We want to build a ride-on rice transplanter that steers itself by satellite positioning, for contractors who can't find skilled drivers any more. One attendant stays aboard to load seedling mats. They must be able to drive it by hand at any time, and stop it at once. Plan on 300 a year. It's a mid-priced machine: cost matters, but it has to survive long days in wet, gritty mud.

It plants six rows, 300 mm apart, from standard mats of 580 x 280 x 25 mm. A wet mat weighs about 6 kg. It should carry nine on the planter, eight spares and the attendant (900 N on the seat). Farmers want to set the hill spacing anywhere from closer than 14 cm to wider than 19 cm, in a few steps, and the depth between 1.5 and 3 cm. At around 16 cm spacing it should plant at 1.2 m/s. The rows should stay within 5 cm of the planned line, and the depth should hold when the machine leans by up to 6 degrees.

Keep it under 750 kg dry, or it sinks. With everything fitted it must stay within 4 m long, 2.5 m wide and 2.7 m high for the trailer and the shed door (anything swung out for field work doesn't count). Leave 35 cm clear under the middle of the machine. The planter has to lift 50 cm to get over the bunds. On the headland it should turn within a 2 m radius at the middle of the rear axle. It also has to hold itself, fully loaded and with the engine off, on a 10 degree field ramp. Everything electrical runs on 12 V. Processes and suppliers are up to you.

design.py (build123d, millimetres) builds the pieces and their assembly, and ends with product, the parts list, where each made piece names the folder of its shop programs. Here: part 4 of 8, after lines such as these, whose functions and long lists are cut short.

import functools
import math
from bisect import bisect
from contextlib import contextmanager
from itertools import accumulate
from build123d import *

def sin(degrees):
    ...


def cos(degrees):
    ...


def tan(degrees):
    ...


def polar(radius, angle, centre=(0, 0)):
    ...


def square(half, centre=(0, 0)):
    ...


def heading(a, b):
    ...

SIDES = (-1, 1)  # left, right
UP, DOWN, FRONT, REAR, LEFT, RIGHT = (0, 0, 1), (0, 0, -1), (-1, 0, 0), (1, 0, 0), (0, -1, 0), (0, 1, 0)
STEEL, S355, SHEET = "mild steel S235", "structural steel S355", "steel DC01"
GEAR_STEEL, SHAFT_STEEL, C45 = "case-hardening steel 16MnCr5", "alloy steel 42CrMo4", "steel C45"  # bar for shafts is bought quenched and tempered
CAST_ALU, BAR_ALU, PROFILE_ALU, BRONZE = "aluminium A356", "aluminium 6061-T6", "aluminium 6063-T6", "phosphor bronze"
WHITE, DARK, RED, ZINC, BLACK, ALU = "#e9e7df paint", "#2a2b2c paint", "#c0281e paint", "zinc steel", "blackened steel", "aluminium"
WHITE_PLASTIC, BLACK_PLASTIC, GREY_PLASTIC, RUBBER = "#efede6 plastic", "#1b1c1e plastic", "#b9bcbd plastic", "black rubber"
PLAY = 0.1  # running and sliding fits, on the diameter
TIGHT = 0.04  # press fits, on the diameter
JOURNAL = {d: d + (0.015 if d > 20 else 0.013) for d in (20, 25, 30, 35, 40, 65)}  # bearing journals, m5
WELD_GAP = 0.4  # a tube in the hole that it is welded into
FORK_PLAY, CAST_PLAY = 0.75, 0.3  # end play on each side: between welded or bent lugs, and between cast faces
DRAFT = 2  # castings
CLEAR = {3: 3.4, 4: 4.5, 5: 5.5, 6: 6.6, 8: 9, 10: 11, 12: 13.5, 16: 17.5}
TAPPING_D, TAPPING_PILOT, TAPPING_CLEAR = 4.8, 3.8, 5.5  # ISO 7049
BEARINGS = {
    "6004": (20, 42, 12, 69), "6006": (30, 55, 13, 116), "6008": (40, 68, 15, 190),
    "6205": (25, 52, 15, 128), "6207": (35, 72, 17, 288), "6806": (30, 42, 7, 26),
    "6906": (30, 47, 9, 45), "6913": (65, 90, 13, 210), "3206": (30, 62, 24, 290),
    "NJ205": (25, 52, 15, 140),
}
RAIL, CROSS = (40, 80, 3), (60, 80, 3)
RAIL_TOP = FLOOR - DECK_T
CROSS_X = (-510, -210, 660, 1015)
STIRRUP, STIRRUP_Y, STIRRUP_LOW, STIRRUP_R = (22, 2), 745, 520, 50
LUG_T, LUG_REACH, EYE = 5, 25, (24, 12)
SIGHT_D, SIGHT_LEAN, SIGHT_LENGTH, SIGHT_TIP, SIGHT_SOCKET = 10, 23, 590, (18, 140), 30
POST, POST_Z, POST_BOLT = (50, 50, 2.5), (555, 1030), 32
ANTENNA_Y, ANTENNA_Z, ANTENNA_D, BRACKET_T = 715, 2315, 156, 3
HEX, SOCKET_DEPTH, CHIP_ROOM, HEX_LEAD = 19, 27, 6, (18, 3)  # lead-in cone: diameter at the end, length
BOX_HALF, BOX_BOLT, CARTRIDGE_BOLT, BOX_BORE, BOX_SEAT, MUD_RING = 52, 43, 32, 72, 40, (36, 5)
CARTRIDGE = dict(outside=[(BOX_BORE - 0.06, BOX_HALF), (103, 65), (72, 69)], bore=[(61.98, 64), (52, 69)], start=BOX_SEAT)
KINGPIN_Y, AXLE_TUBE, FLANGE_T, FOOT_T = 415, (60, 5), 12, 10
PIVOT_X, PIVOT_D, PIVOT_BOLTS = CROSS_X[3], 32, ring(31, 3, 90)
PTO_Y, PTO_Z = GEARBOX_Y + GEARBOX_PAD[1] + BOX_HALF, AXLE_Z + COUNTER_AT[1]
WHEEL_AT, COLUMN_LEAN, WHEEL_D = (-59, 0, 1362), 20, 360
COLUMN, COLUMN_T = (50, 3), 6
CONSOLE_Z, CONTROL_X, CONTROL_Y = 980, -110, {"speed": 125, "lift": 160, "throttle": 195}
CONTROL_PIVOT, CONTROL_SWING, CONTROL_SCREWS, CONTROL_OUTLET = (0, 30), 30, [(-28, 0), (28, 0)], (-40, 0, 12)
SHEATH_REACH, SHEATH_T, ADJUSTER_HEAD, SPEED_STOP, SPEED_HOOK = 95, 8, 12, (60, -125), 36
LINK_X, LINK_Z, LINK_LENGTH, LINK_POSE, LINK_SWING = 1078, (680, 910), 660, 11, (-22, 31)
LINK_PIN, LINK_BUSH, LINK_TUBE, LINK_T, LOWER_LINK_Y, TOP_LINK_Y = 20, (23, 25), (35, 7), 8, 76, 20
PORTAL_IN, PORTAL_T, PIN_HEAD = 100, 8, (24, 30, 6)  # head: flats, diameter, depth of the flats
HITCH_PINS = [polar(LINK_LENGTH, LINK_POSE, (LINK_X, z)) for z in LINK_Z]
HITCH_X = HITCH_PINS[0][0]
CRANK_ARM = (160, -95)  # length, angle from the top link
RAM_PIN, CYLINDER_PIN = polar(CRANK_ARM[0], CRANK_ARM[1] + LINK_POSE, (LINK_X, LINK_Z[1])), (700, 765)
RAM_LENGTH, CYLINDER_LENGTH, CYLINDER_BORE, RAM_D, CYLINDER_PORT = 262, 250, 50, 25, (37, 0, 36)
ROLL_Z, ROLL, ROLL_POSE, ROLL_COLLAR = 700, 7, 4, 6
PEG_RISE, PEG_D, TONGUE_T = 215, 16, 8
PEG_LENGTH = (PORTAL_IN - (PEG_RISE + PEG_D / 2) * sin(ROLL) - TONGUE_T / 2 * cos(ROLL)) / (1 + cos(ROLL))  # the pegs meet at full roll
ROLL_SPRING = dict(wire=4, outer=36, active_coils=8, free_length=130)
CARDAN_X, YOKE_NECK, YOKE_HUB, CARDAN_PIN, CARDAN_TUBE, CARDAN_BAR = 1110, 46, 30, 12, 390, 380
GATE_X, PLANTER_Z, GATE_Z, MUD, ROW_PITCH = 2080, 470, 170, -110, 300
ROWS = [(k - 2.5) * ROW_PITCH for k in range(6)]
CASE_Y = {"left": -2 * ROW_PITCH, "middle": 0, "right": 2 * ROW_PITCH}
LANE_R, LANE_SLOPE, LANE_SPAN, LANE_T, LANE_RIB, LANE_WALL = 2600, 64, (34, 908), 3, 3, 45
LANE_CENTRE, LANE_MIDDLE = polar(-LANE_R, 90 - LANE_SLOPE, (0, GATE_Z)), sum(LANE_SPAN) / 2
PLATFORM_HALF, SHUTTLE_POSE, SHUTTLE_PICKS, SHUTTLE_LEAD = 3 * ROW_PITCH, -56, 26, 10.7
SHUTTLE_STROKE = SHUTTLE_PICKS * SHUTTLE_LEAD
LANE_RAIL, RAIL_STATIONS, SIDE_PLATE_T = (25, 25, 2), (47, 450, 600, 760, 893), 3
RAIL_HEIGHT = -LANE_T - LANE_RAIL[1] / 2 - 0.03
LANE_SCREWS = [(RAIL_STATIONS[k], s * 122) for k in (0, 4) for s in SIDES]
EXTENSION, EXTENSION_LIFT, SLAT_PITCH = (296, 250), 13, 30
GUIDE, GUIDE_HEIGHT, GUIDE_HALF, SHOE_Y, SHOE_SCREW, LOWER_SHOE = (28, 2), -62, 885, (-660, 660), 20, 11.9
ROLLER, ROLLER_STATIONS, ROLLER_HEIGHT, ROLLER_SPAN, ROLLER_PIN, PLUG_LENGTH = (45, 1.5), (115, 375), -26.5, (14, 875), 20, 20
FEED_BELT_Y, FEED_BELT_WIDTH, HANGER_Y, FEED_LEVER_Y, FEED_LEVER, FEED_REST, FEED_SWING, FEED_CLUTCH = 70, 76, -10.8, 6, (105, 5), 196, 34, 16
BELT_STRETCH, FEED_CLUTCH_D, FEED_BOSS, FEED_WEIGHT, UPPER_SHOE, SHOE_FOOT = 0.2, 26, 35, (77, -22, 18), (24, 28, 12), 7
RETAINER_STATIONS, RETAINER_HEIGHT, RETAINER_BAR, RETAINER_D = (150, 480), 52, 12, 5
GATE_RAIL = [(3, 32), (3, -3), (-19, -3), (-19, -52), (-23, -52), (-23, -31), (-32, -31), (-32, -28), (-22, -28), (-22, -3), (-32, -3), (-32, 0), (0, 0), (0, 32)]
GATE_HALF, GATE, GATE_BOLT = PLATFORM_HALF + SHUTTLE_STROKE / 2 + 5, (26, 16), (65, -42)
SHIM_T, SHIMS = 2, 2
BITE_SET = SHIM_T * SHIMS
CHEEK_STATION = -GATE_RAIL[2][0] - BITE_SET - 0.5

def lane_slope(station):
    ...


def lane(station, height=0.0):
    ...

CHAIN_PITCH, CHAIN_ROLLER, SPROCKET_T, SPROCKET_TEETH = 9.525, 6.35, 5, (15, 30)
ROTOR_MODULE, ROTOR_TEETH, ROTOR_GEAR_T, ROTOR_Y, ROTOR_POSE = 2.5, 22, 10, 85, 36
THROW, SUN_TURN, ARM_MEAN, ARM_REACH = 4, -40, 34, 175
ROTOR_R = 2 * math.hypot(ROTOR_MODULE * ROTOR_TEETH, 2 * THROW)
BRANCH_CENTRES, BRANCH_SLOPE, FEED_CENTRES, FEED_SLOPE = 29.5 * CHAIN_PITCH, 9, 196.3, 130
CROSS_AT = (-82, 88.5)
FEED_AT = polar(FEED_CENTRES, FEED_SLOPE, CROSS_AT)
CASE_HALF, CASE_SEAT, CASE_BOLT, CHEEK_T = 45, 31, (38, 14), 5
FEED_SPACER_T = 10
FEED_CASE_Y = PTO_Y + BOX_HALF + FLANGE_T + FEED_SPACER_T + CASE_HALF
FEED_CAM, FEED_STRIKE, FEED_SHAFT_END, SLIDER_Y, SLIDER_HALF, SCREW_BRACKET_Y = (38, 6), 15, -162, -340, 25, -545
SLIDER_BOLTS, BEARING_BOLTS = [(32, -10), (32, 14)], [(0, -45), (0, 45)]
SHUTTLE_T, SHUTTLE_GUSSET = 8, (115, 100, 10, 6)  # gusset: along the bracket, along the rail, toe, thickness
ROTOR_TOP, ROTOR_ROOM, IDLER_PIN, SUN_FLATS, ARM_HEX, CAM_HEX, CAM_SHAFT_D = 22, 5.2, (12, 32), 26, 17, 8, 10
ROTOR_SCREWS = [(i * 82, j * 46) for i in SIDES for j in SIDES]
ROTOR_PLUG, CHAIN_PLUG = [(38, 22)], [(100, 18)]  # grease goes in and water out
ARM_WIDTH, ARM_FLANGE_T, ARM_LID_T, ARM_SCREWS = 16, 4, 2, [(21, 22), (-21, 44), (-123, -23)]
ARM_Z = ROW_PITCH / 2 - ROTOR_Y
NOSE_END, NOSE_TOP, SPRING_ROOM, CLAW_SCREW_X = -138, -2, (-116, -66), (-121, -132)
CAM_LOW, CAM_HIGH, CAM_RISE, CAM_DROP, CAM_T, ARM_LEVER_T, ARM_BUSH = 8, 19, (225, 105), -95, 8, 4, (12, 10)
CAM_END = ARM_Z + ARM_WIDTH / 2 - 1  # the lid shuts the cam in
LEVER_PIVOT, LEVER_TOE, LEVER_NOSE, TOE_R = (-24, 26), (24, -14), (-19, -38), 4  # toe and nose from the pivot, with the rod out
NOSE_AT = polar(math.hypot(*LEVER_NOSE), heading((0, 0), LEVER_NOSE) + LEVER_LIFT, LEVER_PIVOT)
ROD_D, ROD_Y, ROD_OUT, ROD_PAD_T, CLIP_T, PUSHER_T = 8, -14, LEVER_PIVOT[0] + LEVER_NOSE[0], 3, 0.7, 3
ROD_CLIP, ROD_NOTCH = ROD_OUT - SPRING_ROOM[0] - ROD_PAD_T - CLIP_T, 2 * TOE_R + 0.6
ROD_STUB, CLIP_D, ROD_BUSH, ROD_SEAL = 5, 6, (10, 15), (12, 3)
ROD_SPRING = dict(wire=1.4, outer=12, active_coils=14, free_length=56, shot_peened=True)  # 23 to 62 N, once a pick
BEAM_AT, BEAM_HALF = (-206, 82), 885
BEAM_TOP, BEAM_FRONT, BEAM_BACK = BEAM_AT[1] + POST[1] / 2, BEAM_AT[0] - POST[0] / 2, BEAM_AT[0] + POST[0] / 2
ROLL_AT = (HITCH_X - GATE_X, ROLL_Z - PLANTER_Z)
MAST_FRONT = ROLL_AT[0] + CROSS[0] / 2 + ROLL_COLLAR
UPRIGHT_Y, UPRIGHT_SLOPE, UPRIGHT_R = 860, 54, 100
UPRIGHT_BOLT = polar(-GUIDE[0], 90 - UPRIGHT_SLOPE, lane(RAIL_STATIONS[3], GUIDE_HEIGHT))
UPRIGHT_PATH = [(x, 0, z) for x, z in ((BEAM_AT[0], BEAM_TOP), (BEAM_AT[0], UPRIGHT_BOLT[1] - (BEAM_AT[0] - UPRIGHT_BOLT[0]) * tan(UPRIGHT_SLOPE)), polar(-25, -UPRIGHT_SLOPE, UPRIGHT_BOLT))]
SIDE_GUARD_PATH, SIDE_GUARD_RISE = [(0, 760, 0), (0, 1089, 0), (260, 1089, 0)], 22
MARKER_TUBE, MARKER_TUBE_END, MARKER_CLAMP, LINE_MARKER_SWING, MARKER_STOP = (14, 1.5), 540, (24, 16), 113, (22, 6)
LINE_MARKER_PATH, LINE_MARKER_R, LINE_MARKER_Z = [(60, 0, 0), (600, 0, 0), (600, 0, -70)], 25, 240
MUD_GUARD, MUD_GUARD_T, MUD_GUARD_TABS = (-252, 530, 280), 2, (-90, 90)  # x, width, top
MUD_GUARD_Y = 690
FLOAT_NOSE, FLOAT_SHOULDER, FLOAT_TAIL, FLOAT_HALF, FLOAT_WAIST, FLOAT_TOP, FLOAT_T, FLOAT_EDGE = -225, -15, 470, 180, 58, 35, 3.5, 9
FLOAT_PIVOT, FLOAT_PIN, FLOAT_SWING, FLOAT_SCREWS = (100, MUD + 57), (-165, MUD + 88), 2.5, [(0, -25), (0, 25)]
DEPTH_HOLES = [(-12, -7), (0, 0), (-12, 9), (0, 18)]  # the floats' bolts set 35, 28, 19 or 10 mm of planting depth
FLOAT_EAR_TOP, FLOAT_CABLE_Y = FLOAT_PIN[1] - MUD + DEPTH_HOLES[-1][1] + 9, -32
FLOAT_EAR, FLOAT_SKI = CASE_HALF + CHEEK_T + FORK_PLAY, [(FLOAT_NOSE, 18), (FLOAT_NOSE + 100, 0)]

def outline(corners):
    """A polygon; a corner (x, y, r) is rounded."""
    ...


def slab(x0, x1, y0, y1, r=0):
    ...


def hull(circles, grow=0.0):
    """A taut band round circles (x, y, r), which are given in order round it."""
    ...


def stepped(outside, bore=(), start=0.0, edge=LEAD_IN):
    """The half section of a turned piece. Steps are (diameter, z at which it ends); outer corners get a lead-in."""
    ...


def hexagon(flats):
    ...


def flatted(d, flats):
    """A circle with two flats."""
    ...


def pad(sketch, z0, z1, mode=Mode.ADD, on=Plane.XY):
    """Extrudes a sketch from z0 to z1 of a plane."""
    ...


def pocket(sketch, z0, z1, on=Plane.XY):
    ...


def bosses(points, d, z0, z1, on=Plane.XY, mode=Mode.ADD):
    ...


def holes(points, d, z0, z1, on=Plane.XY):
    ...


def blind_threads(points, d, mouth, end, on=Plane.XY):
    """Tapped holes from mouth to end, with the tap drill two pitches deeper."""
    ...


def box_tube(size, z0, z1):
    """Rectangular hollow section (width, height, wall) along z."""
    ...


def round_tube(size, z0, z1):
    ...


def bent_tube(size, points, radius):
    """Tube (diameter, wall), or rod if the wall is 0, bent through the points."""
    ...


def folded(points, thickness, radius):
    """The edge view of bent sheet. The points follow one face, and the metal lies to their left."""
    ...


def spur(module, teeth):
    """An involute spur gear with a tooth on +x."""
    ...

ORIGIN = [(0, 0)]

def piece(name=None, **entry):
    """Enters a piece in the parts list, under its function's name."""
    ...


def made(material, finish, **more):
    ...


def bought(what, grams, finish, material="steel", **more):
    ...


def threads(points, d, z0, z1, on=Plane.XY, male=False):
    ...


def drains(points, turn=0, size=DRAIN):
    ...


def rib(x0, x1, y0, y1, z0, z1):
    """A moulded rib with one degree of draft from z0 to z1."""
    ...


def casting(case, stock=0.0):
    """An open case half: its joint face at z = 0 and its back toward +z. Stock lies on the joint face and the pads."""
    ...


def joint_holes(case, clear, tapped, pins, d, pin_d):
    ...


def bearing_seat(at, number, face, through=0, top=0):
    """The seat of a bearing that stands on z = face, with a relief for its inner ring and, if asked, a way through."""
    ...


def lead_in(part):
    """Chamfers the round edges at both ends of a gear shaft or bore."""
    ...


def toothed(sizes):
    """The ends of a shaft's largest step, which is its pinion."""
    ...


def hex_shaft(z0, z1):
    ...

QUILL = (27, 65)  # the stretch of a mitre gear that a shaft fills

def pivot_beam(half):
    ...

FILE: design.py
@made(STEEL, DARK)
def make_lever_console():
    column, saddle = WHEEL_AT[0] - (WHEEL_AT[2] - CONSOLE_Z) * tan(COLUMN_LEAN), (COLUMN[0] + PLAY) / 2
    front, rear, end = CONTROL_X - 42, CONTROL_X + 42, CONTROL_Y["throttle"] + 16
    with BuildPart() as part:
        pad(outline([(column, -22), (rear, -22, 60), (rear, end, 8), (front, end, 8), (front, 22, 20), (column, 22)]), -SHEATH_T, 0)
        with BuildSketch():
            with Locations((column, 0)):
                Ellipse(saddle / cos(COLUMN_LEAN), saddle)
        extrude(amount=-SHEATH_T, mode=Mode.SUBTRACT)
        holes([(CONTROL_X + x, y) for x, _ in CONTROL_SCREWS for y in CONTROL_Y.values()], CLEAR[6], -SHEATH_T, 0)
    return part.part


def sheath_stop(reach, half):
    with BuildPart() as part:
        pad(outline([(-9, -9, 6), (9, -9, 6), (half, reach), (-half, reach)]), -SHEATH_T, 0)
        holes(ORIGIN, 6, -SHEATH_T, 0)
    return part.part


@made(STEEL, DARK)
def make_sheath_stop():
    return sheath_stop(SHEATH_REACH, 15)


@made(STEEL, DARK)
def make_float_sheath_stop():
    return sheath_stop(FLOAT_PIN[0] - BEAM_BACK, 10)


@bought("cable adjuster M6 with sheath ferrule", 9, ZINC, threads=threads(ORIGIN, 6, 0, -14, male=True))
def make_cable_adjuster():
    with BuildPart() as part:
        pad(hexagon(10), 0, ADJUSTER_HEAD)
        bosses(ORIGIN, 6, -14, 0)
        holes(ORIGIN, 3.2, -14, ADJUSTER_HEAD)
    return part.part


@bought("cable eye 8 for a push-pull cable", 10, ZINC)
def make_cable_eye():
    with BuildPart() as part:
        flat_piece(hull([(0, 0, 8), (0, 22, 3)]), 6, (ORIGIN, 8 + 2 * PLAY))
    return part.part


# ---- Lift linkage
def flat_piece(sketch, thickness, *drilled):
    """A plate about z = 0; drilled is (points, diameter) for each size of hole."""
    pad(sketch, -thickness / 2, thickness / 2)
    for points, d in drilled:
        holes(points, d, -thickness, thickness)


@made(S355, DARK)
def make_portal_plate():
    back = CROSS_X[3] + CROSS[0] / 2
    shape = [(back, 645), (LINK_X + 26, 645, 20), (LINK_X + 26, 936, 24), (LINK_X - 26, 936, 24), (back - 55, RAIL_TOP), (back, RAIL_TOP)]
    with BuildPart() as part:
        flat_piece(outline(shape), PORTAL_T, ([(LINK_X, z) for z in LINK_Z], LINK_PIN + 2 * PLAY))
    return part.part


@made(S355, DARK)
def make_cylinder_lug():
    x, z = CYLINDER_PIN
    with BuildPart() as part:
        flat_piece(outline([(CROSS_X[2] - 26, RAIL_TOP), (x - 12, RAIL_TOP), (x + 42, z + 22, 20), (x - 30, z + 22, 20)]), LINK_T, ([CYLINDER_PIN], LINK_PIN + 2 * PLAY))
    return part.part


LINK_ENDS = [(0, 0), (LINK_LENGTH, 0)]


@made(S355, DARK)
def make_lower_link_plate():
    with BuildPart() as part:
        flat_piece(hull([(*end, 26) for end in LINK_ENDS]), LINK_T, (LINK_ENDS, LINK_TUBE[0] + WELD_GAP))
    return part.part


@made(S355, DARK)
def make_top_link_plate():
    crank = polar(*CRANK_ARM)
    with BuildPart() as part:
        flat_piece(hull([(0, 0, 30), (*crank, 22), (90, -10, 25)]), LINK_T, ([crank], LINK_PIN + 2 * PLAY))
        flat_piece(hull([(0, -6, 36), (LINK_LENGTH, 0, 26)]), LINK_T, (LINK_ENDS, LINK_TUBE[0] + WELD_GAP))
    return part.part


@made(S355, DARK)
def make_link_tube():
    half, (seat, long) = PORTAL_IN - FORK_PLAY, LINK_BUSH
    with BuildPart() as part:
        revolve(stepped([(LINK_TUBE[0], half)], [(seat, long - half), (LINK_TUBE[0] - 2 * LINK_TUBE[1], half - long), (seat, half)], -half), Axis.Z)
    return part.part


@bought("wrapped bronze bush 20x23x25", 20, "brass", BRONZE)
def make_link_bush():
    with BuildPart() as part:
        revolve(stepped([LINK_BUSH], [(LINK_PIN + 0.04, LINK_BUSH[1])]), Axis.Z)
    return part.part


def shoulder_pin(grip):
    with BuildPart() as part:
        revolve(stepped([(16, -grip), (12.5, 4 - grip), (LINK_PIN - 0.04, 0), (PIN_HEAD[1], 8)], start=-grip - 24), Axis.Z)
        pocket(hull([(0, 0, 20)]) - flatted(32, PIN_HEAD[0]), 8 - PIN_HEAD[2], 8)
    return part.part


@made(C45, ZINC)
def make_link_pin():
    return shoulder_pin(2 * (PORTAL_IN + PORTAL_T))


@made(C45, ZINC)
def make_cylinder_pin():
    return shoulder_pin(2 * TOP_LINK_Y + LINK_T)


CYLINDER = "hydraulic cylinder 50/25 x 150 with position sensor"
EYE_HALF = TOP_LINK_Y - LINK_T / 2 - FORK_PLAY


@bought(CYLINDER, 2300, DARK)
def make_lift_cylinder():
    with BuildPart() as part:
        bosses(ORIGIN, 40, -EYE_HALF, EYE_HALF)
        pad(slab(0, 34, -16, 16), -EYE_HALF, EYE_HALF)
        bosses(ORIGIN, CYLINDER_BORE + 10, 32, CYLINDER_LENGTH, Plane.YZ)
        pad(slab(45, 100, 20, 42), -12, 12)
        bosses([CYLINDER_PORT], 11, 24, CYLINDER_PORT[2])
        holes([CYLINDER_PORT], 4, 0, CYLINDER_PORT[2])  # the oil comes in through the cap, behind the piston's whole stroke
        holes(ORIGIN, 10, 35, 40, Plane.YZ)
        holes(ORIGIN, CYLINDER_BORE, 40, CYLINDER_LENGTH - 30, Plane.YZ)
        holes(ORIGIN, RAM_D + PLAY, 40, CYLINDER_LENGTH, Plane.YZ)
        holes(ORIGIN, LINK_PIN + PLAY, -EYE_HALF, EYE_HALF)
    return part.part


@bought(CYLINDER, 1350, "chrome")
def make_lift_ram():
    with BuildPart() as part:
        bosses(ORIGIN, 40, -EYE_HALF, EYE_HALF)
        bosses(ORIGIN, RAM_D, -RAM_LENGTH, -12, Plane.YZ)
        bosses(ORIGIN, CYLINDER_BORE - PLAY, -RAM_LENGTH, 25 - RAM_LENGTH, Plane.YZ)
        holes(ORIGIN, LINK_PIN + PLAY, -EYE_HALF, EYE_HALF)
    return part.part


@made(S355, DARK)
def make_hitch_plate():
    with BuildPart() as part:
        flat_piece(slab(HITCH_X - 32, HITCH_X + 32, ROLL_Z - 38, HITCH_PINS[1][1] + 26, 12), PORTAL_T, (HITCH_PINS, LINK_PIN + 2 * PLAY), ([(HITCH_X, ROLL_Z)], CLEAR[10]))
    return part.part


@made(S355, DARK)
def make_hitch_foot():
    return pivot_beam(PORTAL_IN)


@made(STEEL, DARK)
def make_spring_peg():
    with BuildPart() as part:
        bosses(ORIGIN, PEG_D, 0, PEG_LENGTH)
    return part.part


def coil_spring(sizes, fitted):
    with BuildPart() as part:
        round_tube((sizes["outer"], sizes["wire"]), 0, fitted)
    return part.part


def roll_spring(side):
    return coil_spring(ROLL_SPRING, PORTAL_IN - TONGUE_T / 2 / cos(ROLL_POSE) + (side * PEG_RISE - ROLL_SPRING["outer"] / 2) * tan(ROLL_POSE))


@made("spring steel", BLACK)
def make_left_roll_spring():
    return roll_spring(-1)


@made("spring steel", BLACK)
def make_right_roll_spring():
    return roll_spring(1)


CARDAN = "telescopic cardan shaft 60 N m with hexagon yokes"


def cardan_fork():
    """About its cross, with the pin along z and the shaft toward +x."""
    pad(outline([(-11, -11, 10), (YOKE_NECK, -11), (YOKE_NECK, 11), (-11, 11, 10)]), -28, 28)
    pocket(slab(-20, YOKE_NECK - 10, -20, 20), -21, 21)
    holes(ORIGIN, CARDAN_PIN + PLAY, -26.1, 26.1)


@bought(CARDAN, 300, DARK)
def make_cardan_yoke():
    with BuildPart() as part:
        cardan_fork()
        bosses(ORIGIN, 32, YOKE_NECK - 4, YOKE_NECK + YOKE_HUB, Plane.YZ)
        pocket(hexagon(HEX - TIGHT), YOKE_NECK, YOKE_NECK + YOKE_HUB, Plane.YZ)
    return part.part


@bought(CARDAN, 80, "steel")
def make_cardan_cross():
    with BuildPart() as part:
        Box(16, 16, 16)
        for plane in (Plane.XY, Plane.XZ):
            bosses(ORIGIN, CARDAN_PIN, -26, 26, plane)
    return part.part


@bought(CARDAN, 1000, DARK)
def make_cardan_tube():
    with BuildPart() as part:
        cardan_fork()
        bosses(ORIGIN, 30, YOKE_NECK - 4, CARDAN_TUBE, Plane.YZ)
        pocket(hexagon(HEX + PLAY), YOKE_NECK, CARDAN_TUBE, Plane.YZ)
    return part.part


@bought(CARDAN, 900, "steel")
def make_cardan_bar():
    with BuildPart() as part:
        cardan_fork()
        pad(hexagon(HEX), YOKE_NECK - 4, CARDAN_BAR, on=Plane.YZ)
    return part.part


# ---- Planter frame
@made(STEEL, DARK)
def make_planter_beam():
    with BuildPart() as part:
        box_tube(POST, -BEAM_HALF, BEAM_HALF)
        holes([(0, s * MUD_GUARD_Y + y) for s in SIDES for y in MUD_GUARD_TABS], 5, -POST[1], 0, Plane.XZ)
    return part.part


@made(STEEL, DARK)
def make_mast_spur():
    with BuildPart() as part:
        box_tube(POST, MAST_FRONT + POST[0], BEAM_BACK)
    return part.part


@made(STEEL, DARK)
def make_planter_mast():
    with BuildPart() as part:
        box_tube(POST, BEAM_TOP, ROLL_AT[1] + PEG_RISE + 25)
        holes([(0, ROLL_AT[1])], PIVOT_D + WELD_GAP, -POST[0], POST[0], Plane.YZ)
    return part.part


@made(S355, DARK)
def make_roll_pin():
    half = CROSS[0] / 2
    with BuildPart() as part:
        revolve(stepped([(20, -half - 8.5), (16, -half - 3.5), (20.6, -half), (PIVOT_D - 0.06, half), (46, half + ROLL_COLLAR), (PIVOT_D, half + ROLL_COLLAR + POST[0] + 4)], start=-half - 32), Axis.Z)
    return part.part


@made(STEEL, DARK)
def make_roll_tongue():
    with BuildPart() as part:
        flat_piece(outline([(-24, -25, 12), (MAST_FRONT - ROLL_AT[0], -25), (MAST_FRONT - ROLL_AT[0], 25), (-24, 25, 12)]), TONGUE_T)
    return part.part


def case_bolts(at, turn):
    return [polar(CASE_BOLT[1], turn + 90 * s, polar(CASE_BOLT[0], turn, at)) for s in SIDES]


@made(STEEL, DARK)
def make_case_cheek():
    x, z = FLOAT_PIVOT
    shape = [(BEAM_BACK, BEAM_TOP - POST[1]), (-40, 50, 60), (x - 12, z - 9.5, 10), (x + 13, z - 9.5, 9), (x + 13, z + 12, 10), (-24, 115, 20), (*lane(CHEEK_STATION, -22), 4), (*lane(CHEEK_STATION, -62), 4), (BEAM_BACK, BEAM_TOP)]
    with BuildPart() as part:
        flat_piece(outline(shape), CHEEK_T, ([CROSS_AT], 26), (case_bolts(CROSS_AT, BRANCH_SLOPE), CLEAR[8]), ([FLOAT_PIVOT], 8.3))
    return part.part


@made(STEEL, DARK)
def make_gate_lug():
    reach = GATE_BOLT[0] - CASE_HALF - CHEEK_T
    with BuildPart() as part:
        pad(slab(-10, 10, -reach, reach), -6, 0)
        holes(ORIGIN, 6, -6, 0)
    return part.part


@made("stainless steel 304", "stainless steel")
def make_bite_shim():  # it slides in round the eased screw
    with BuildPart() as part:
        pad(slab(-12, 12, -14, 14, 2), -SHIM_T, 0)
        pocket(hull([(0, 0, CLEAR[6] / 2), (-20, 0, CLEAR[6] / 2)]), -SHIM_T, 0)
    return part.part


@made(STEEL, DARK)
def make_feed_case_plate():
    x, z = FEED_AT
    shape = [(BEAM_FRONT, BEAM_TOP), (BEAM_BACK, BEAM_TOP), (BEAM_BACK, BEAM_TOP - POST[1]), (-40, 55, 20), (-75, 140, 20), (x + 62, z - 40, 20), (x + 62, z + 62, 20), (x - 62, z + 62, 20), (x - 62, z - 62, 20)]
    with BuildPart() as part:
        flat_piece(outline(shape), FLANGE_T, ([CROSS_AT], 26), ([FEED_AT], CARTRIDGE["outside"][1][0] + WELD_GAP), (case_bolts(CROSS_AT, FEED_SLOPE), CLEAR[8]), (square(BOX_BOLT, FEED_AT), 8))
    return part.part


@made(STEEL, DARK)
def make_feed_case_spacer():
    bolts = case_bolts((0, 0), 0)
    with BuildPart() as part:
        flat_piece(hull([(0, 0, 28), *((*bolt, 14) for bolt in bolts)]), FEED_SPACER_T, (ORIGIN, 26), (bolts, CLEAR[8]))
    return part.part


@made(STEEL, DARK)
def make_screw_bracket():
    x, z = FEED_AT
    with BuildPart() as part:
        flat_piece(outline([(BEAM_FRONT, BEAM_TOP), (BEAM_BACK, BEAM_TOP), (x + 36, z + 60, 12), (x - 22, z + 60, 12), (x - 22, z - 60, 12)]), LINK_T, ([(x + a, z + b) for a, b in BEARING_BOLTS], 8))
        pocket(hull([(x, z, 12), (x - 40, z, 12)]), -LINK_T, LINK_T)
    return part.part


@made(STEEL, "#b5b0a4 paint")
def make_planter_upright():
    with BuildPart() as part:
        bent_tube(GUIDE, UPRIGHT_PATH, UPRIGHT_R)
        holes(ORIGIN, CLEAR[6], -GUIDE[0], GUIDE[0], Plane(Pos(UPRIGHT_BOLT[0], 0, UPRIGHT_BOLT[1]) * Rot(0, UPRIGHT_SLOPE, 0)))
    return part.part


@made(STEEL, DARK)
def make_side_guard():
    with BuildPart() as part:
        bent_tube(STIRRUP, SIDE_GUARD_PATH, STIRRUP_R)
    return part.part


@made(STEEL, "#b5b0a4 paint")
def make_line_marker():
    with BuildPart() as part:
        bent_tube((SIGHT_D, 0), LINE_MARKER_PATH, LINE_MARKER_R)
    return part.part


@made(S355, "#b5b0a4 paint")
def make_marker_tube():
    with BuildPart() as part:
        round_tube(MARKER_TUBE, EYE[0] / 2, MARKER_TUBE_END)
    return part.part


@made(STEEL, "#b5b0a4 paint")
def make_marker_clamp():
    with BuildPart() as part:
        revolve(stepped([MARKER_CLAMP], [(SIGHT_D + 0.5, MARKER_CLAMP[1])]), Axis.Z)
        holes([(0, MARKER_CLAMP[1] / 2)], 6, 0, MARKER_CLAMP[0], Plane.YZ)
    return part.part


@bought("wing screw DIN 316 M6x12", 9, ZINC, threads=threads(ORIGIN, 6, 12, 0, male=True))
def make_wing_screw():
    with BuildPart() as part:
        revolve(stepped([(6, 12), (12, 19)]), Axis.Z)
        pad(outline([(-5, 13), (5, 13), (17, 28, 3), (0, 19), (-17, 28, 3)]), -1.2, 1.2, on=Plane.XZ)
    return part.part


def marker_stops():
    """In the lug, whose x points outward; the lug is turned over for the other side."""
    reach, d = MARKER_STOP
    clear = math.degrees(math.asin((MARKER_TUBE[0] + d) / 2 / reach))
    return [polar(reach, 90 + clear), polar(reach, 90 - LINE_MARKER_SWING - clear)]


@made(STEEL, DARK)
def make_marker_lug():
    with BuildPart() as part:
        flat_piece(outline([(-LUG_REACH, -27), (24, -27, 10), (24, 29, 25), (-LUG_REACH, 29)]), LUG_T, (ORIGIN, CLEAR[8]), (marker_stops(), MARKER_STOP[1]))
    return part.part


@bought("fibre friction washer 8.4 x 24 x 2", 1, BLACK_PLASTIC, "phenolic")
def make_friction_washer():
    with BuildPart() as part:
        round_tube((EYE[0], 7.8), 0, 2)
    return part.part


@made(SHEET, "#d6b690 paint")
def make_mud_guard():
    x, width, top = MUD_GUARD
    low, half = BEAM_TOP + 30, width / 2
    tabs = [corner for y in MUD_GUARD_TABS for corner in ((y - 16, low), (y - 16, 0), (y + 16, 0), (y + 16, low))]
    with BuildPart() as part:
        pad(folded([(x - 16, top), (x, top - 16), (x, BEAM_TOP), (BEAM_AT[0] + 15, BEAM_TOP)], MUD_GUARD_T, 3), -half, half, on=Plane.XZ)
        pad(outline([(30 - half, low, 15), *tabs, (half - 30, low, 15), (half, top - 30), (half, top + 5), (-half, top + 5), (-half, top - 30)]), x - 30, 0, Mode.INTERSECT, Plane.YZ)
        holes([(BEAM_AT[0], y) for y in MUD_GUARD_TABS], CLEAR[5], BEAM_TOP, low)
    return part.part


def float_form(inset):
    """Parted where the top edge's round begins; the nose is turned up like a ski."""
    def plan(z):
        less = inset + (FLOAT_TOP - z) * tan(3)
        half = [(FLOAT_NOSE + less, FLOAT_HALF - less, 60 - less), (FLOAT_SHOULDER - less, FLOAT_HALF - less, 30 - less),
                (FLOAT_SHOULDER - less, FLOAT_WAIST - less, 30 + less), (FLOAT_TAIL - less, FLOAT_WAIST - less, 30 - less)]
        return Pos(0, 0, z) * outline(half + [(x, -y, r) for x, y, r in half[::-1]])

    with BuildPart(mode=Mode.PRIVATE) as part:
        loft([plan(inset), plan(FLOAT_TOP - inset)], ruled=True)
        fillet(part.faces().sort_by(Axis.Z)[-1].edges(), FLOAT_EDGE - inset)
        (tip, rise), (heel, _) = FLOAT_SKI
        pocket(outline([(tip, -1), (tip, rise + inset), (heel, inset, 300), (heel + 60, inset), (heel + 60, -1)]), -200, 200, Plane.XZ)
        sole = part.faces().filter_by(lambda face: face.normal_at().Z < -0.9)
        fillet([edge for edge in part.edges() if sum(edge in face.edges() for face in sole) == 1], 6 - inset)
    return part.part


@made("HDPE", "#c9b48a plastic")
def make_float():
    with BuildPart() as part:
        add(float_form(0))
        add(float_form(FLOAT_T), mode=Mode.SUBTRACT)
        holes([(at[0], y) for at in (FLOAT_PIVOT, FLOAT_PIN) for _, y in FLOAT_SCREWS], TAPPING_PILOT, FLOAT_TOP / 2, FLOAT_TOP)
    return part.part


@made(STEEL, ZINC)
def make_float_bracket():
    out, high = FLOAT_EAR + BRACKET_T, FLOAT_EAR_TOP
    with BuildPart() as part:
        pad(folded([(-out, high), (-out, FLOAT_TOP), (out, FLOAT_TOP), (out, high)], BRACKET_T, 3), -24, 12, on=Plane.YZ)
        holes([(x, z - MUD + rise) for _, z in (FLOAT_PIVOT, FLOAT_PIN) for x, rise in DEPTH_HOLES], 8.3, -out, out, Plane.XZ)
        holes(FLOAT_SCREWS, TAPPING_CLEAR, FLOAT_TOP, FLOAT_TOP + BRACKET_T)
    return part.part


@made(STEEL, DARK)
def make_float_guide():
    ends = [polar(math.dist(FLOAT_PIN, FLOAT_PIVOT), heading(FLOAT_PIVOT, FLOAT_PIN) + s * FLOAT_SWING, FLOAT_PIVOT) for s in SIDES]
    with BuildPart() as part:
        x, z, beam = *FLOAT_PIN, BEAM_TOP - POST[1]
        flat_piece(outline([(x - 16, z - 28, 8), (x + 16, z - 28, 8), (x + 16, z + 28, 20), (BEAM_BACK, beam), (BEAM_FRONT + 6, beam)]), CHEEK_T)
        pocket(drains([tuple((Vector(ends[0]) + Vector(ends[1])) / 2)], heading(*ends), (math.dist(*ends) + 8, 9.5)), -CHEEK_T, CHEEK_T)
    return part.part


def gate_notches(corner=5.5):
    return [slab(-GATE[1], 20, y - GATE[0] / 2, y + GATE[0] / 2, corner) for y in ROWS]


@made(PROFILE_ALU, ALU)
def make_gate_rail():
    with BuildPart() as part:
        pad(outline(GATE_RAIL), -GATE_HALF, GATE_HALF, on=Plane.XZ)
        for gate in gate_notches():
            pocket(gate, -LANE_T, 50)
        holes([(y + s * GATE_BOLT[0], GATE_BOLT[1]) for y in CASE_Y.values() for s in SIDES], CLEAR[6], -30, 0, Plane.YZ)
    return part.part


# ---- Chain cases and feed shaft
def sprocket_r(teeth):
    return CHAIN_PITCH / 2 / sin(180 / teeth)


def chain_case(centres, teeth):
    def pad_at(x, turn):
        return [(x, 0, 30), *((*bolt, 11) for bolt in case_bolts((x, 0), turn))]

    return dict(plan=[(0, 0, round(sprocket_r(teeth)) + 12), (centres, 0, 35)], wall=5, room=10, depth=15, lip=12, lip_t=8, top=CASE_HALF,
                pads=[pad_at(0, 0), pad_at(centres, 180)], bosses=[])


BRANCH_CASE, FEED_CASE = chain_case(BRANCH_CENTRES, SPROCKET_TEETH[0]), chain_case(FEED_CENTRES, SPROCKET_TEETH[1])


def case_screws(case):
    """Those on one side of the lip, which go into the like half that faces it, and the two dowels."""
    (_, _, a), (centres, _, b) = case["plan"]
    return [polar(a + 6.5, 115), (centres / 2, (a + b) / 2 + 6.5), polar(b + 6.5, 65, (centres, 0))], [(-a - 6, 0), (centres + b + 6, 0)]


def chain_case_half(case):
    screws, pins = case_screws(case)
    with BuildPart() as part:
        add(casting(case))
        for (x, _, _), turn in zip(case["plan"], (0, 180)):
            bearing_seat((x, 0), "6906", CASE_SEAT, 24, CASE_HALF)
            blind_threads(case_bolts((x, 0), turn), 8, CASE_HALF, CASE_HALF - 18)
        holes(CHAIN_PLUG, 5, case["room"], case["depth"])
        joint_holes(case, screws, [(x, -y) for x, y in screws], pins, 5, 5)
    return part.part


@made(CAST_ALU, ALU)
def make_branch_case_half():
    return chain_case_half(BRANCH_CASE)


@made(CAST_ALU, ALU)
def make_feed_case_half():
    return chain_case_half(FEED_CASE)


def sprocket(teeth):
    r = sprocket_r(teeth)
    with BuildPart() as part:
        bosses(ORIGIN, 2 * r + 3.5, -SPROCKET_T / 2, SPROCKET_T / 2)
        gap = hull([(r, 0, CHAIN_ROLLER / 2 + 0.05), (r + 6, 0, CHAIN_ROLLER / 2 + 2.5)])
        with BuildSketch(mode=Mode.PRIVATE) as gaps:
            with PolarLocations(0, teeth):
                add(gap)
        pocket(gaps.sketch, -SPROCKET_T, SPROCKET_T)
        pocket(hexagon(HEX + 2 * PLAY), -SPROCKET_T, SPROCKET_T)
    return part.part


@made(C45, "steel")
def make_small_sprocket():
    return sprocket(SPROCKET_TEETH[0])


@made(C45, "steel")
def make_large_sprocket():
    return sprocket(SPROCKET_TEETH[1])


def roller_chain(centres, teeth):
    wheels = [(0, 0, sprocket_r(teeth)), (centres, 0, sprocket_r(SPROCKET_TEETH[0]))]
    with BuildPart() as part:
        pad(hull(wheels, 4.1), -5, 5)
        pocket(hull(wheels, -4.1), -5, 5)
        pocket(hull(wheels, 1.8), -SPROCKET_T / 2 - PLAY, SPROCKET_T / 2 + PLAY)
    return part.part


@bought("roller chain 06B-1, 74 links", 283, BLACK)
def make_branch_chain():
    return roller_chain(BRANCH_CENTRES, SPROCKET_TEETH[0])


@bought("roller chain 06B-1, 64 links", 245, BLACK)
def make_feed_chain():
    return roller_chain(FEED_CENTRES, SPROCKET_TEETH[1])


def hexagon_sleeve(wheel_face, seat):
    """It carries a hexagon shaft in a bearing that stands on z = seat."""
    end = seat + BEARINGS["6906"][2]
    with BuildPart() as part:
        revolve(stepped([(34, seat), (JOURNAL[30], end)], start=wheel_face + PLAY), Axis.Z)
        pocket(hexagon(HEX + PLAY), 0, end)
    return part.part


@made("free-cutting steel 11SMnPb30", "steel")
def make_sprocket_sleeve():
    return hexagon_sleeve(SPROCKET_T / 2, CASE_SEAT)


COLLAR_Y = CASE_Y["right"] + CASE_HALF + CHEEK_T + 0.2


@made(SHAFT_STEEL, BLACK)
def make_planter_cross_shaft():
    return hex_shaft(-COLLAR_Y - 16, COLLAR_Y + 16)


@bought("clamp collar for 19 mm hexagon shaft", 75, BLACK)
def make_shaft_collar():
    with BuildPart() as part:
        revolve(stepped([(38, 12)]), Axis.Z)
        pocket(hexagon(HEX), 0, 12)
        pocket(slab(0, 20, -0.8, 0.8), 0, 12)
    return part.part


@made(SHAFT_STEEL, BLACK)
def make_planter_input_shaft():
    return hex_shaft(QUILL[0], CARTRIDGE["outside"][-1][1] + YOKE_HUB)


@made(S355, BLACK)
def make_feed_shaft():
    return hex_shaft(PTO_Y - FEED_CASE_Y - CASE_HALF + 2, PTO_Y - FEED_SHAFT_END)


@made(S355, BLACK)
def make_feed_cam():
    with BuildPart() as part:
        flat_piece(hull([(0, 0, 19), (FEED_CAM[0], 0, 6)]), FEED_CAM[1])
        pocket(hexagon(HEX + WELD_GAP), -FEED_CAM[1], FEED_CAM[1])
    return part.part


TRAVERSE = f"self-reversing lead screw 25 x {SHUTTLE_LEAD}, stroke {SHUTTLE_STROKE:.0f}, with its slider"


@bought(TRAVERSE, 1500, "steel")
def make_traverse_screw():
    near, far = (-SLIDER_Y + s * (SHUTTLE_STROKE / 2 + SLIDER_HALF) for s in SIDES)
    with BuildPart() as part:
        revolve(stepped([(32, near), (25, far), (32, far + 8), (20, 36 - SCREW_BRACKET_Y)], start=-FEED_SHAFT_END - 22), Axis.Z)
        pocket(hexagon(HEX - TIGHT), 0, 1 - FEED_SHAFT_END)
    return part.part


@bought(TRAVERSE, 480, "brass", "brass C360", threads=threads(SLIDER_BOLTS, 6, -SLIDER_HALF, 16 - SLIDER_HALF))
def make_traverse_slider():
    with BuildPart() as part:
        bosses(ORIGIN, 42, -SLIDER_HALF, SLIDER_HALF)
        pad(hull([(0, 0, 20), *((*bolt, 8) for bolt in SLIDER_BOLTS)]), -SLIDER_HALF, 16 - SLIDER_HALF)
        holes(ORIGIN, 25 + PLAY, -SLIDER_HALF, SLIDER_HALF)
        holes(SLIDER_BOLTS, 6, -SLIDER_HALF, 0)
    return part.part


FLANGE_BEARING = "two-bolt flange bearing UCFL204"


@bought(FLANGE_BEARING, 340, "#31506e paint", "cast iron")
def make_flange_bearing_housing():
    with BuildPart() as part:
        pad(hull([(*BEARING_BOLTS[0], 11), (4, 0, 25), (*BEARING_BOLTS[1], 11), (-4, 0, 25)]), 0, 11)
        bosses(ORIGIN, 54, 0, 25)
        holes(ORIGIN, 29.2, 0, 25)
        holes(ORIGIN, 38.2, 9.9, 18.1)
        holes(BEARING_BOLTS, CLEAR[8], 0, 11)
    return part.part


@bought(FLANGE_BEARING, 110, "steel")
def make_flange_bearing_insert():
    with BuildPart() as part:
        revolve(stepped([(29, 10), (38, 18), (29, 31)], [(19.98, 31)], 1), Axis.Z)
    return part.part


# ---- Rotors
ROTOR_STATIONS = [(k * ROTOR_R / 2, 0) for k in range(-2, 3)]
ROTOR_CASE = dict(plan=[(s * ROTOR_R, 0, 36.5 + THROW) for s in SIDES], wall=5, room=8, depth=13, lip=11, lip_t=8, top=ROTOR_TOP, fillet=2, faced=True, boss_z=ROTOR_ROOM,
                  pads=[[(*at, 12 if k % 2 else 27)] for k, at in enumerate(ROTOR_STATIONS)], bosses=[(*at, 12 if k % 2 else 25) for k, at in enumerate(ROTOR_STATIONS)])


def idler_pin_seats():
    """Blind reamed holes, which shut the pins in; the drill goes deeper than the reamer."""
    d, length = IDLER_PIN
    holes(ROTOR_STATIONS[1::2], d, 0, length / 2 + 0.5)
    holes(ROTOR_STATIONS[1::2], d - 0.2, 0, length / 2 + 1.5)


@made(CAST_ALU, ALU)
def make_rotor_inner_half():
    with BuildPart() as part:
        add(casting(ROTOR_CASE))
        bearing_seat((0, 0), "6806", 6, 31, ROTOR_TOP)
        idler_pin_seats()
        for at in ROTOR_STATIONS[::4]:
            pocket(Pos(*at) * hexagon(CAM_HEX - TIGHT), 0, ROTOR_TOP)
        holes(ROTOR_SCREWS, 5, 0, ROTOR_CASE["lip_t"])
    return part.part


@made(CAST_ALU, ALU)
def make_rotor_outer_half():
    with BuildPart() as part:
        add(casting(ROTOR_CASE))
        pocket(hexagon(HEX + PLAY), 0, ROTOR_TOP)
        idler_pin_seats()
        for at in ROTOR_STATIONS[::4]:
            bearing_seat(at, "6004", 6, 26, ROTOR_TOP)
        joint_holes(ROTOR_CASE, ROTOR_SCREWS, [], [], 5, 5)
        holes(ROTOR_PLUG, 5, ROTOR_CASE["room"], ROTOR_CASE["depth"])
    return part.part


@made(SHAFT_STEEL, BLACK)
def make_rotor_shaft():
    half = ROTOR_Y + ROTOR_TOP
    with BuildPart() as part:
        add(hex_shaft(-half, half))
        for s in SIDES:
            blind_threads(ORIGIN, 8, s * half, s * (half - 20))
    return part.part


SUN_GEAR = dict(outside=[(29.8, -13), (JOURNAL[30], -6), (34, -5), (ROTOR_MODULE * (ROTOR_TEETH + 2) + 2 * THROW + 1, 5)], bore=[(23, 5)], start=CASE_HALF + 0.2 - ROTOR_Y)
SUN_DOG = CASE_HALF + CHEEK_T + 0.5 - ROTOR_Y
IDLER_BORE, PLANET_BORE = polar(-THROW, 180 / ROTOR_TEETH), (-THROW, 0)  # toward a gap and toward a tooth, which times them


@made(GEAR_STEEL, "steel")
def make_sun_gear():
    with BuildPart() as part:
        revolve(stepped(**SUN_GEAR, edge=0), Axis.Z)
        pocket(hull([(0, 0, 40)]) - Pos(THROW, 0) * spur(ROTOR_MODULE, ROTOR_TEETH), *toothed(SUN_GEAR))
        lead_in(part)
        pocket(hull([(0, 0, 20)]) - flatted(34, SUN_FLATS), SUN_GEAR["start"], SUN_DOG)
    return part.part


@made(S355, ZINC)
def make_sun_flange():
    bolts = case_bolts((0, 0), 180)
    with BuildPart() as part:
        flat_piece(hull([(0, 0, 25), *((*bolt, 10) for bolt in bolts)]), CHEEK_T, (bolts, CLEAR[8]))
        pocket(Rot(0, 0, SUN_TURN - BRANCH_SLOPE) * flatted(30, SUN_FLATS + 2 * PLAY), -CHEEK_T, CHEEK_T)
    return part.part


@made(GEAR_STEEL, "steel")
def make_idler_gear():
    with BuildPart() as part:
        flat_piece(spur(ROTOR_MODULE, ROTOR_TEETH), ROTOR_GEAR_T, ([IDLER_BORE], IDLER_PIN[0] + PLAY))
    return part.part


@made(GEAR_STEEL, "steel")
def make_planet_gear():
    with BuildPart() as part:
        flat_piece(spur(ROTOR_MODULE, ROTOR_TEETH), ROTOR_GEAR_T)
        pocket(Pos(*PLANET_BORE) * Rot(0, 0, ARM_MEAN - SUN_TURN) * hexagon(ARM_HEX - TIGHT), -ROTOR_GEAR_T, ROTOR_GEAR_T)
    return part.part


# ---- Planting arms
def mill_hexagon(flats, z0, z1):
    pocket(hull([(0, 0, flats)]) - hexagon(flats), z0, z1)


ARM_SHOULDER = ARM_Z - ARM_WIDTH / 2 - ARM_FLANGE_T
ARM_SHAFT = dict(outside=[(JOURNAL[20], 18), (25, ARM_SHOULDER), (20, ARM_SHOULDER + ARM_FLANGE_T)], bore=[(ARM_BUSH[0], ARM_SHOULDER + ARM_FLANGE_T)], start=-ROTOR_GEAR_T / 2)


@made(S355, ZINC)
def make_arm_shaft():
    with BuildPart() as part:
        revolve(stepped(**ARM_SHAFT), Axis.Z)
        mill_hexagon(ARM_HEX, -5, 5.5)
        mill_hexagon(ARM_HEX, ARM_SHOULDER, ARM_SHOULDER + ARM_FLANGE_T)
    return part.part


@bought("wrapped bronze bush 10x12x10", 3, "brass", BRONZE)
def make_arm_bush():
    with BuildPart() as part:
        revolve(stepped([ARM_BUSH], [(CAM_SHAFT_D, ARM_BUSH[1])], edge=0.3), Axis.Z)
    return part.part


def arm_outline(nose=NOSE_END):
    with BuildSketch(mode=Mode.PRIVATE) as sketch:
        add(hull([(0, 0, 28), (*ARM_SCREWS[0], 7), (0, 34, 15), (*ARM_SCREWS[1], 7), (-44, -12, 16)]))
        add(outline([(nose, -28, 4), (-44, -28), (-44, NOSE_TOP), (nose, NOSE_TOP, 1.5)]))
        fillet(sketch.vertices().sort_by_distance((-57, NOSE_TOP, 0))[0], 6)
    return sketch.sketch

def arm_rooms():
    return [hull([(0, 0, 21), (0, 33, 9), (*LEVER_PIVOT, 10), (-42, -13, 10)]), slab(*SPRING_ROOM, ROD_Y - 8, ROD_Y + 8, 1)]


def arm_casting():
    with BuildPart(mode=Mode.PRIVATE) as part:
        extrude(arm_outline(), ARM_WIDTH / 2, both=True, taper=DRAFT)
        for room in arm_rooms():
            extrude(room, ARM_WIDTH / 2, both=True, taper=-DRAFT, mode=Mode.SUBTRACT)
    return part.part


@made(CAST_ALU, ALU)
def make_arm_body():
    with BuildPart() as part:
        add(arm_casting())
        holes(ARM_SCREWS, CLEAR[4], -ARM_WIDTH, ARM_WIDTH)
        holes([(ROD_Y, 0)], ROD_D, NOSE_END, -45, Plane.YZ)
        holes([(ROD_Y, 0)], ROD_BUSH[0], NOSE_END, SPRING_ROOM[0] + 1, Plane.YZ)
        holes([(ROD_Y, 0)], ROD_SEAL[0], NOSE_END, NOSE_END + ROD_SEAL[1] + 0.5, Plane.YZ)
        holes([(x, 0) for x in CLAW_SCREW_X], 4, 0, -ROD_Y, Plane.XZ)
    return part.part


@made(S355, ZINC)
def make_arm_flange():
    with BuildPart() as part:
        flat_piece(arm_outline(NOSE_END + 8), ARM_FLANGE_T, (ARM_SCREWS, 4), ([LEVER_PIVOT], 5.2))
        pocket(hexagon(ARM_HEX + 2 * PLAY), -ARM_FLANGE_T, ARM_FLANGE_T)
    return part.part


@made(SHEET, RED)
def make_arm_lid():
    with BuildPart() as part:
        flat_piece(arm_outline(NOSE_END + 8), ARM_LID_T, (ARM_SCREWS, CLEAR[4]), ([LEVER_PIVOT], 5.2))
    return part.part


@made(C45, "steel")
def make_cam_shaft():
    with BuildPart() as part:
        revolve(stepped([(CAM_SHAFT_D - 0.06, CAM_END)], start=-ROTOR_TOP + 4), Axis.Z)
        mill_hexagon(CAM_HEX, -ROTOR_TOP, -ROTOR_ROOM)
        mill_hexagon(CAM_HEX, CAM_END - CAM_T, CAM_END)
    return part.part


@made(SHAFT_STEEL, "steel")
def make_arm_cam():
    with BuildPart() as part:
        with BuildSketch():
            with BuildLine():
                high = CenterArc((0, 0), CAM_HIGH, CAM_DROP, CAM_RISE[1] - CAM_DROP)
                TangentArc(high @ 1, polar(CAM_LOW, CAM_RISE[0]), tangent=high % 1)
                low = CenterArc((0, 0), CAM_LOW, CAM_RISE[0], 360 + CAM_DROP - CAM_RISE[0])
                Line(low @ 1, high @ 0)
            make_face()
        extrude(amount=CAM_T / 2, both=True)
        pocket(hexagon(CAM_HEX - TIGHT), -CAM_T, CAM_T)
    return part.part


@made(C45, "steel")
def make_arm_lever():
    knee = (LEVER_TOE[0] + 1, 0)
    with BuildPart() as part:
        for limb in ([(0, 0, 8), (*knee, 4)], [(*knee, 3.5), (*LEVER_TOE, TOE_R)], [(0, 0, 7), (*LEVER_NOSE, 2.5)], [(*LEVER_NOSE, TOE_R)]):
            flat_piece(hull(limb), ARM_LEVER_T)
        holes(ORIGIN, 8, -ARM_LEVER_T, ARM_LEVER_T)
    return part.part


@made(BRONZE, BRONZE)
def make_lever_pin():
    half = ARM_WIDTH / 2 - CAST_PLAY
    with BuildPart() as part:
        revolve(stepped([(5, -half), (8 + TIGHT, half), (5, half + 3)], start=-half - 3), Axis.Z)
    return part.part


@made("stainless steel 304", "chrome")
def make_push_rod():
    end = ARM_REACH + ROD_OUT
    with BuildPart() as part:
        revolve(stepped([(ROD_D - 0.06, end - PUSHER_T), (ROD_STUB, end)], start=-8), Axis.Z)
        pocket(hull([(0, 0, ROD_D)]) - hull([(0, 0, CLIP_D / 2)]), ROD_CLIP - 0.05, ROD_CLIP + CLIP_T)  # DIN 6799 6
        pocket(slab(0, ROD_D, -ROD_D, ROD_D), -ROD_NOTCH / 2, ROD_NOTCH / 2)
    return part.part


@made("stainless steel 304", "stainless steel")
def make_pusher():
    with BuildPart() as part:
        flat_piece(slab(-7, 7, -7, NOSE_TOP - ROD_Y - 0.5, 3), PUSHER_T, (ORIGIN, ROD_STUB + 2 * PLAY))
    return part.part


@piece(bought="DIN6799 6")
def make_rod_clip():
    with BuildPart() as part:
        round_tube((12, 3), 0, CLIP_T)
        pocket(slab(0, 7, -2.6, 2.6), 0, CLIP_T)
    return part.part


@made("spring steel", "steel")
def make_rod_spring():
    return coil_spring(ROD_SPRING, ROD_CLIP - NOSE_AT[0] + SPRING_ROOM[1])


@bought("rubber washer 8 x 14 x 3", 0.4, RUBBER, "rubber NBR")
def make_rod_pad():
    with BuildPart() as part:
        round_tube((14, 3), 0, ROD_PAD_T)
    return part.part


@bought("wrapped bronze bush 8x10x15", 4, "brass", BRONZE)
def make_rod_bush():
    with BuildPart() as part:
        revolve(stepped([ROD_BUSH], [(ROD_D, ROD_BUSH[1])], edge=0.3), Axis.Z)
    return part.part


@bought("rod seal 8x12x3 with mud wiper lip, steel case", 1, RUBBER, "rubber NBR")
def make_rod_seal():
    with BuildPart() as part:
        revolve(stepped([ROD_SEAL], [(ROD_D - 0.1, ROD_SEAL[1])], edge=0.3), Axis.Z)
    return part.part


CLAW_BEVEL, CLAW_LAND = 20, 0.2


def claw_outline():
    tine = [(CLAW_SCREW_X[0] + 8, 7.5, 2), (20 - ARM_REACH, 7.5), (-ARM_REACH, 7), (-ARM_REACH, 4.5), (28 - ARM_REACH, 3.5, 3)]
    with BuildSketch(mode=Mode.PRIVATE) as sketch:
        add(outline(tine + [(x, -y, *r) for x, y, *r in tine[::-1]]))
        with Locations(*((x + 1, 0) for x in CLAW_SCREW_X)):  # slots, to even the claws up and to follow their wear
            SlotOverall(CLEAR[4] + 4, CLEAR[4], mode=Mode.SUBTRACT)
    return sketch.sketch


@made("stainless steel 420", "stainless steel")
def make_claw():
    with BuildPart() as part:
        pad(claw_outline(), NOSE_TOP, 0)
        split(bisect_by=Plane((-ARM_REACH, 0, NOSE_TOP + CLAW_LAND), z_dir=(sin(CLAW_BEVEL), 0, -cos(CLAW_BEVEL))))
    return part.part


# ---- Seedling platform
def on_lane(station, height=0.0, y=0.0):
    """x runs down the lane there and z stands on its floor."""
    x, z = lane(station, height)
    return Pos(x, y, z) * Rot(0, lane_slope(station), 0)


def in_lane(station, height=0.0):
    """(x, z) in the frame of the lane's mould."""
    at = (on_lane(LANE_MIDDLE).inverse() * on_lane(station, height)).position
    return (at.X, at.Z)


def along_lane(corners, first, last):
    """Sweeps a section (y, height) up the lane's curve."""
    start = Plane(on_lane(LANE_MIDDLE).inverse() * on_lane(first) * Plane.YZ.location)
    revolve(start * outline(corners), Axis((0, 0, -LANE_R), LEFT), math.degrees((last - first) / LANE_R))


@made("PP", "#a9a595 plastic")
def make_lane():
    (low, top), half = LANE_SPAN, ROW_PITCH / 2 - 0.2
    ends = [in_lane(low, -LANE_T), in_lane(top, -LANE_T)]
    with BuildPart() as part:
        for y in (-100, -70, -40, -14, 14, 40, 70, 100):
            along_lane([(y - 1.5, -1), (y + 1.5, -1), (y + 0.8, LANE_RIB), (y - 0.8, LANE_RIB)], ROLLER_STATIONS[1], top)
        ramps = [in_lane(ROLLER_STATIONS[1] + 30, -1), in_lane(ROLLER_STATIONS[1] + 100, 40), in_lane(top - 110, 40), in_lane(top - 40, -1)]
        pad(outline(ramps), -half, half, Mode.INTERSECT, Plane.XZ)
        with BuildPart():
            along_lane([(half, -LANE_T), (half - 1, LANE_WALL), (1 - half, LANE_WALL), (-half, -LANE_T)], low - 10, top + 10)
            trough = Plane.YZ * outline([(half - 4, 0, 2), (half - 3, LANE_WALL + 1), (3 - half, LANE_WALL + 1), (4 - half, 0, 2)])
            loft([on_lane(LANE_MIDDLE).inverse() * on_lane(LANE_MIDDLE + 115 * k) * trough for k in range(-4, 5)], mode=Mode.SUBTRACT)
        pad(outline([(ends[0][0], -60), (ends[0][0], ends[0][1] + 3.1), (ends[0][0] - 60, 60), (ends[1][0] + 60, 60), (ends[1][0], ends[1][1] + 3.1), (ends[1][0], -60)]), -half, half, Mode.INTERSECT, Plane.XZ)
        for s in SIDES:
            y, wide = s * FEED_BELT_Y, FEED_BELT_WIDTH / 2 + 0.3
            pocket(slab(in_lane(ROLLER_STATIONS[1] + 22)[0], in_lane(ROLLER_STATIONS[0] - 22)[0], y - wide, y + wide, 2), -60, 10)
        holes([(in_lane(station, -LANE_T / 2)[0], y) for station, y in LANE_SCREWS], 6, -60, 10)
    return part.part


EXTENSION_FACE = [(-EXTENSION[1], 0), (0, 0), polar(30, EXTENSION_LIFT)]


@made("PP", "#1f2a28 plastic")
def make_lane_extension():
    half, long = EXTENSION[0] / 2, EXTENSION[1]
    with BuildPart() as part:
        pad(outline(EXTENSION_FACE + [(x, z + LANE_T) for x, z in EXTENSION_FACE[::-1]]), -half, half, on=Plane.XZ)
        pad(outline([(-long, -half, 8), (-6, -half), (-2, 8 - half), (40, 8 - half), (40, half - 8), (-2, half - 8), (-6, half), (-long, half, 8)]), -10, 20, Mode.INTERSECT)
        pocket(drains([(-long / 2, (k - 4.5) * SLAT_PITCH) for k in range(10)], size=(long - 26, 16)), -10, 10)
        for k in range(-4, 5):
            rib(6 - long, -4, k * SLAT_PITCH - 1.1, k * SLAT_PITCH + 1.1, 0, -5)
        holes([((LANE_SPAN[1] - RAIL_STATIONS[4]) * cos(EXTENSION_LIFT) - 0.3, y) for _, y in LANE_SCREWS[2:]], 6, -10, 20)
    return part.part


def lane_rail(*drilled):
    with BuildPart() as part:
        box_tube(LANE_RAIL, -PLATFORM_HALF, PLATFORM_HALF)
        for places, plane in drilled:
            holes([(0, z) for z in places], TAPPING_PILOT, -LANE_RAIL[0], 0, plane)
    return part.part


@made(PROFILE_ALU, ALU)
def make_lane_rail():
    return lane_rail(([row + y for row in ROWS for _, y in LANE_SCREWS[:2]], Plane.XZ), ([y + s * SHOE_SCREW for y in SHOE_Y for s in SIDES], Plane.YZ))


def lane_band(first, last, low, high):
    with BuildSketch(mode=Mode.PRIVATE) as sketch:
        with BuildLine():
            arcs = [ThreePointArc(*(lane(station, height) for station in (first, (first + last) / 2, last))) for height in (low, high)]
            for end in (0, 1):
                Line(arcs[0] @ end, arcs[1] @ end)
        make_face()
        fillet(sketch.vertices(), 4)
    return sketch.sketch


ROLLERS = [lane(station, ROLLER_HEIGHT) for station in ROLLER_STATIONS]
RETAINERS = [lane(station, RETAINER_HEIGHT) for station in RETAINER_STATIONS]
FEED_STOP = polar(10, FEED_REST + 90, polar(40, FEED_REST, ROLLERS[0]))
RAIL_GAP = (RAIL_STATIONS[0] + 12.65, RAIL_STATIONS[1] - 12.65)


@made("aluminium 5052-H32", ALU)
def make_platform_side():
    with BuildPart() as part:
        flat_piece(lane_band(LANE_SPAN[0] - 1, LANE_SPAN[1], -46, 66), SIDE_PLATE_T, (ROLLERS, 23 + PLAY), (RETAINERS, CLEAR[6]), ([lane(RAIL_STATIONS[3], GUIDE_HEIGHT)], 52))
    return part.part


@made("aluminium 5052-H32", ALU)
def make_roller_hanger():
    with BuildPart() as part:
        flat_piece(lane_band(*RAIL_GAP, -78, -5), SIDE_PLATE_T, (ROLLERS, 23 + PLAY), ([FEED_STOP], CLEAR[6]))
    return part.part


@made("aluminium 5052-H32", ALU)
def make_shuttle_bracket():
    bolts = [(FEED_AT[0] + x, FEED_AT[1] + z) for x, z in SLIDER_BOLTS]
    feet = [polar(s * 10, -lane_slope(station), lane(station, RAIL_HEIGHT - LANE_RAIL[1] / 2)) for station in RAIL_STATIONS[:2] for s in (1, -1)]
    shape = [*feet[:2], (*lane(90, -60), 10), (*lane(420, -60), 10), *feet[2:], (*lane(450, -85), 10),
             (bolts[1][0] - 12, bolts[1][1] + 16, 10), (bolts[0][0] - 12, bolts[0][1] - 14, 10), (*lane(40, -75), 10)]
    with BuildPart() as part:
        flat_piece(outline(shape), SHUTTLE_T)
        pocket(drains(bolts, -lane_slope(RAIL_STATIONS[0]), (CLEAR[6] + 2 * BITE_SET, CLEAR[6])), -10, 10)
    return part.part


@made("aluminium 5052-H32", ALU)
def make_shuttle_gusset():  # it takes the slider's thrust from the bracket into the lowest rail
    long, wide, toe, thickness = SHUTTLE_GUSSET
    with BuildPart() as part:
        flat_piece(outline([(0, 0), (long, 0), (long, toe, 4), (toe, wide, 4), (0, wide)]), thickness)
    return part.part


@made("acetal (POM)", WHITE_PLASTIC)
def make_lower_shoe():
    with BuildPart() as part:
        pad(slab(-12.2, 12.2, -32, 32, 2), 0, LOWER_SHOE)
        holes([(0, s * SHOE_SCREW) for s in SIDES], TAPPING_CLEAR, 0, LOWER_SHOE)
        holes([(0, s * SHOE_SCREW) for s in SIDES], 11, SHOE_FOOT, LOWER_SHOE)
    return part.part


@made("acetal (POM)", WHITE_PLASTIC)
def make_upper_shoe():
    rise = RAIL_HEIGHT - LANE_RAIL[1] / 2 - GUIDE_HEIGHT
    half, foot, eye = UPPER_SHOE
    with BuildPart() as part:
        pad(slab(-half, half, -foot, foot), 0, SHOE_FOOT)
        pad(slab(-half, half, -eye, eye), SHOE_FOOT, rise + half - BITE_SET)
        pocket(drains([(0, rise)], size=(GUIDE[0] + 0.4 + 2 * BITE_SET, GUIDE[0] + 0.4)), -eye, eye, Plane.XZ)
        holes([(0, s * SHOE_SCREW) for s in SIDES], TAPPING_CLEAR, 0, SHOE_FOOT)
    return part.part


@made("stainless steel 304", "stainless steel")
def make_guide_tube():
    with BuildPart() as part:
        round_tube(GUIDE, -GUIDE_HALF, GUIDE_HALF)
        holes([(0, s * UPRIGHT_Y) for s in SIDES], CLEAR[6], -GUIDE[0], GUIDE[0], Plane.YZ)
    return part.part


@made(STEEL, DARK)
def make_feed_roller():
    with BuildPart() as part:
        round_tube(ROLLER, *ROLLER_SPAN)
    return part.part


@made(STEEL, DARK)
def make_roller_plug():
    with BuildPart() as part:
        revolve(stepped([(ROLLER[0] - 2 * ROLLER[1] - WELD_GAP, PLUG_LENGTH)], [(ROLLER_PIN - 0.02, PLUG_LENGTH)]), Axis.Z)
    return part.part
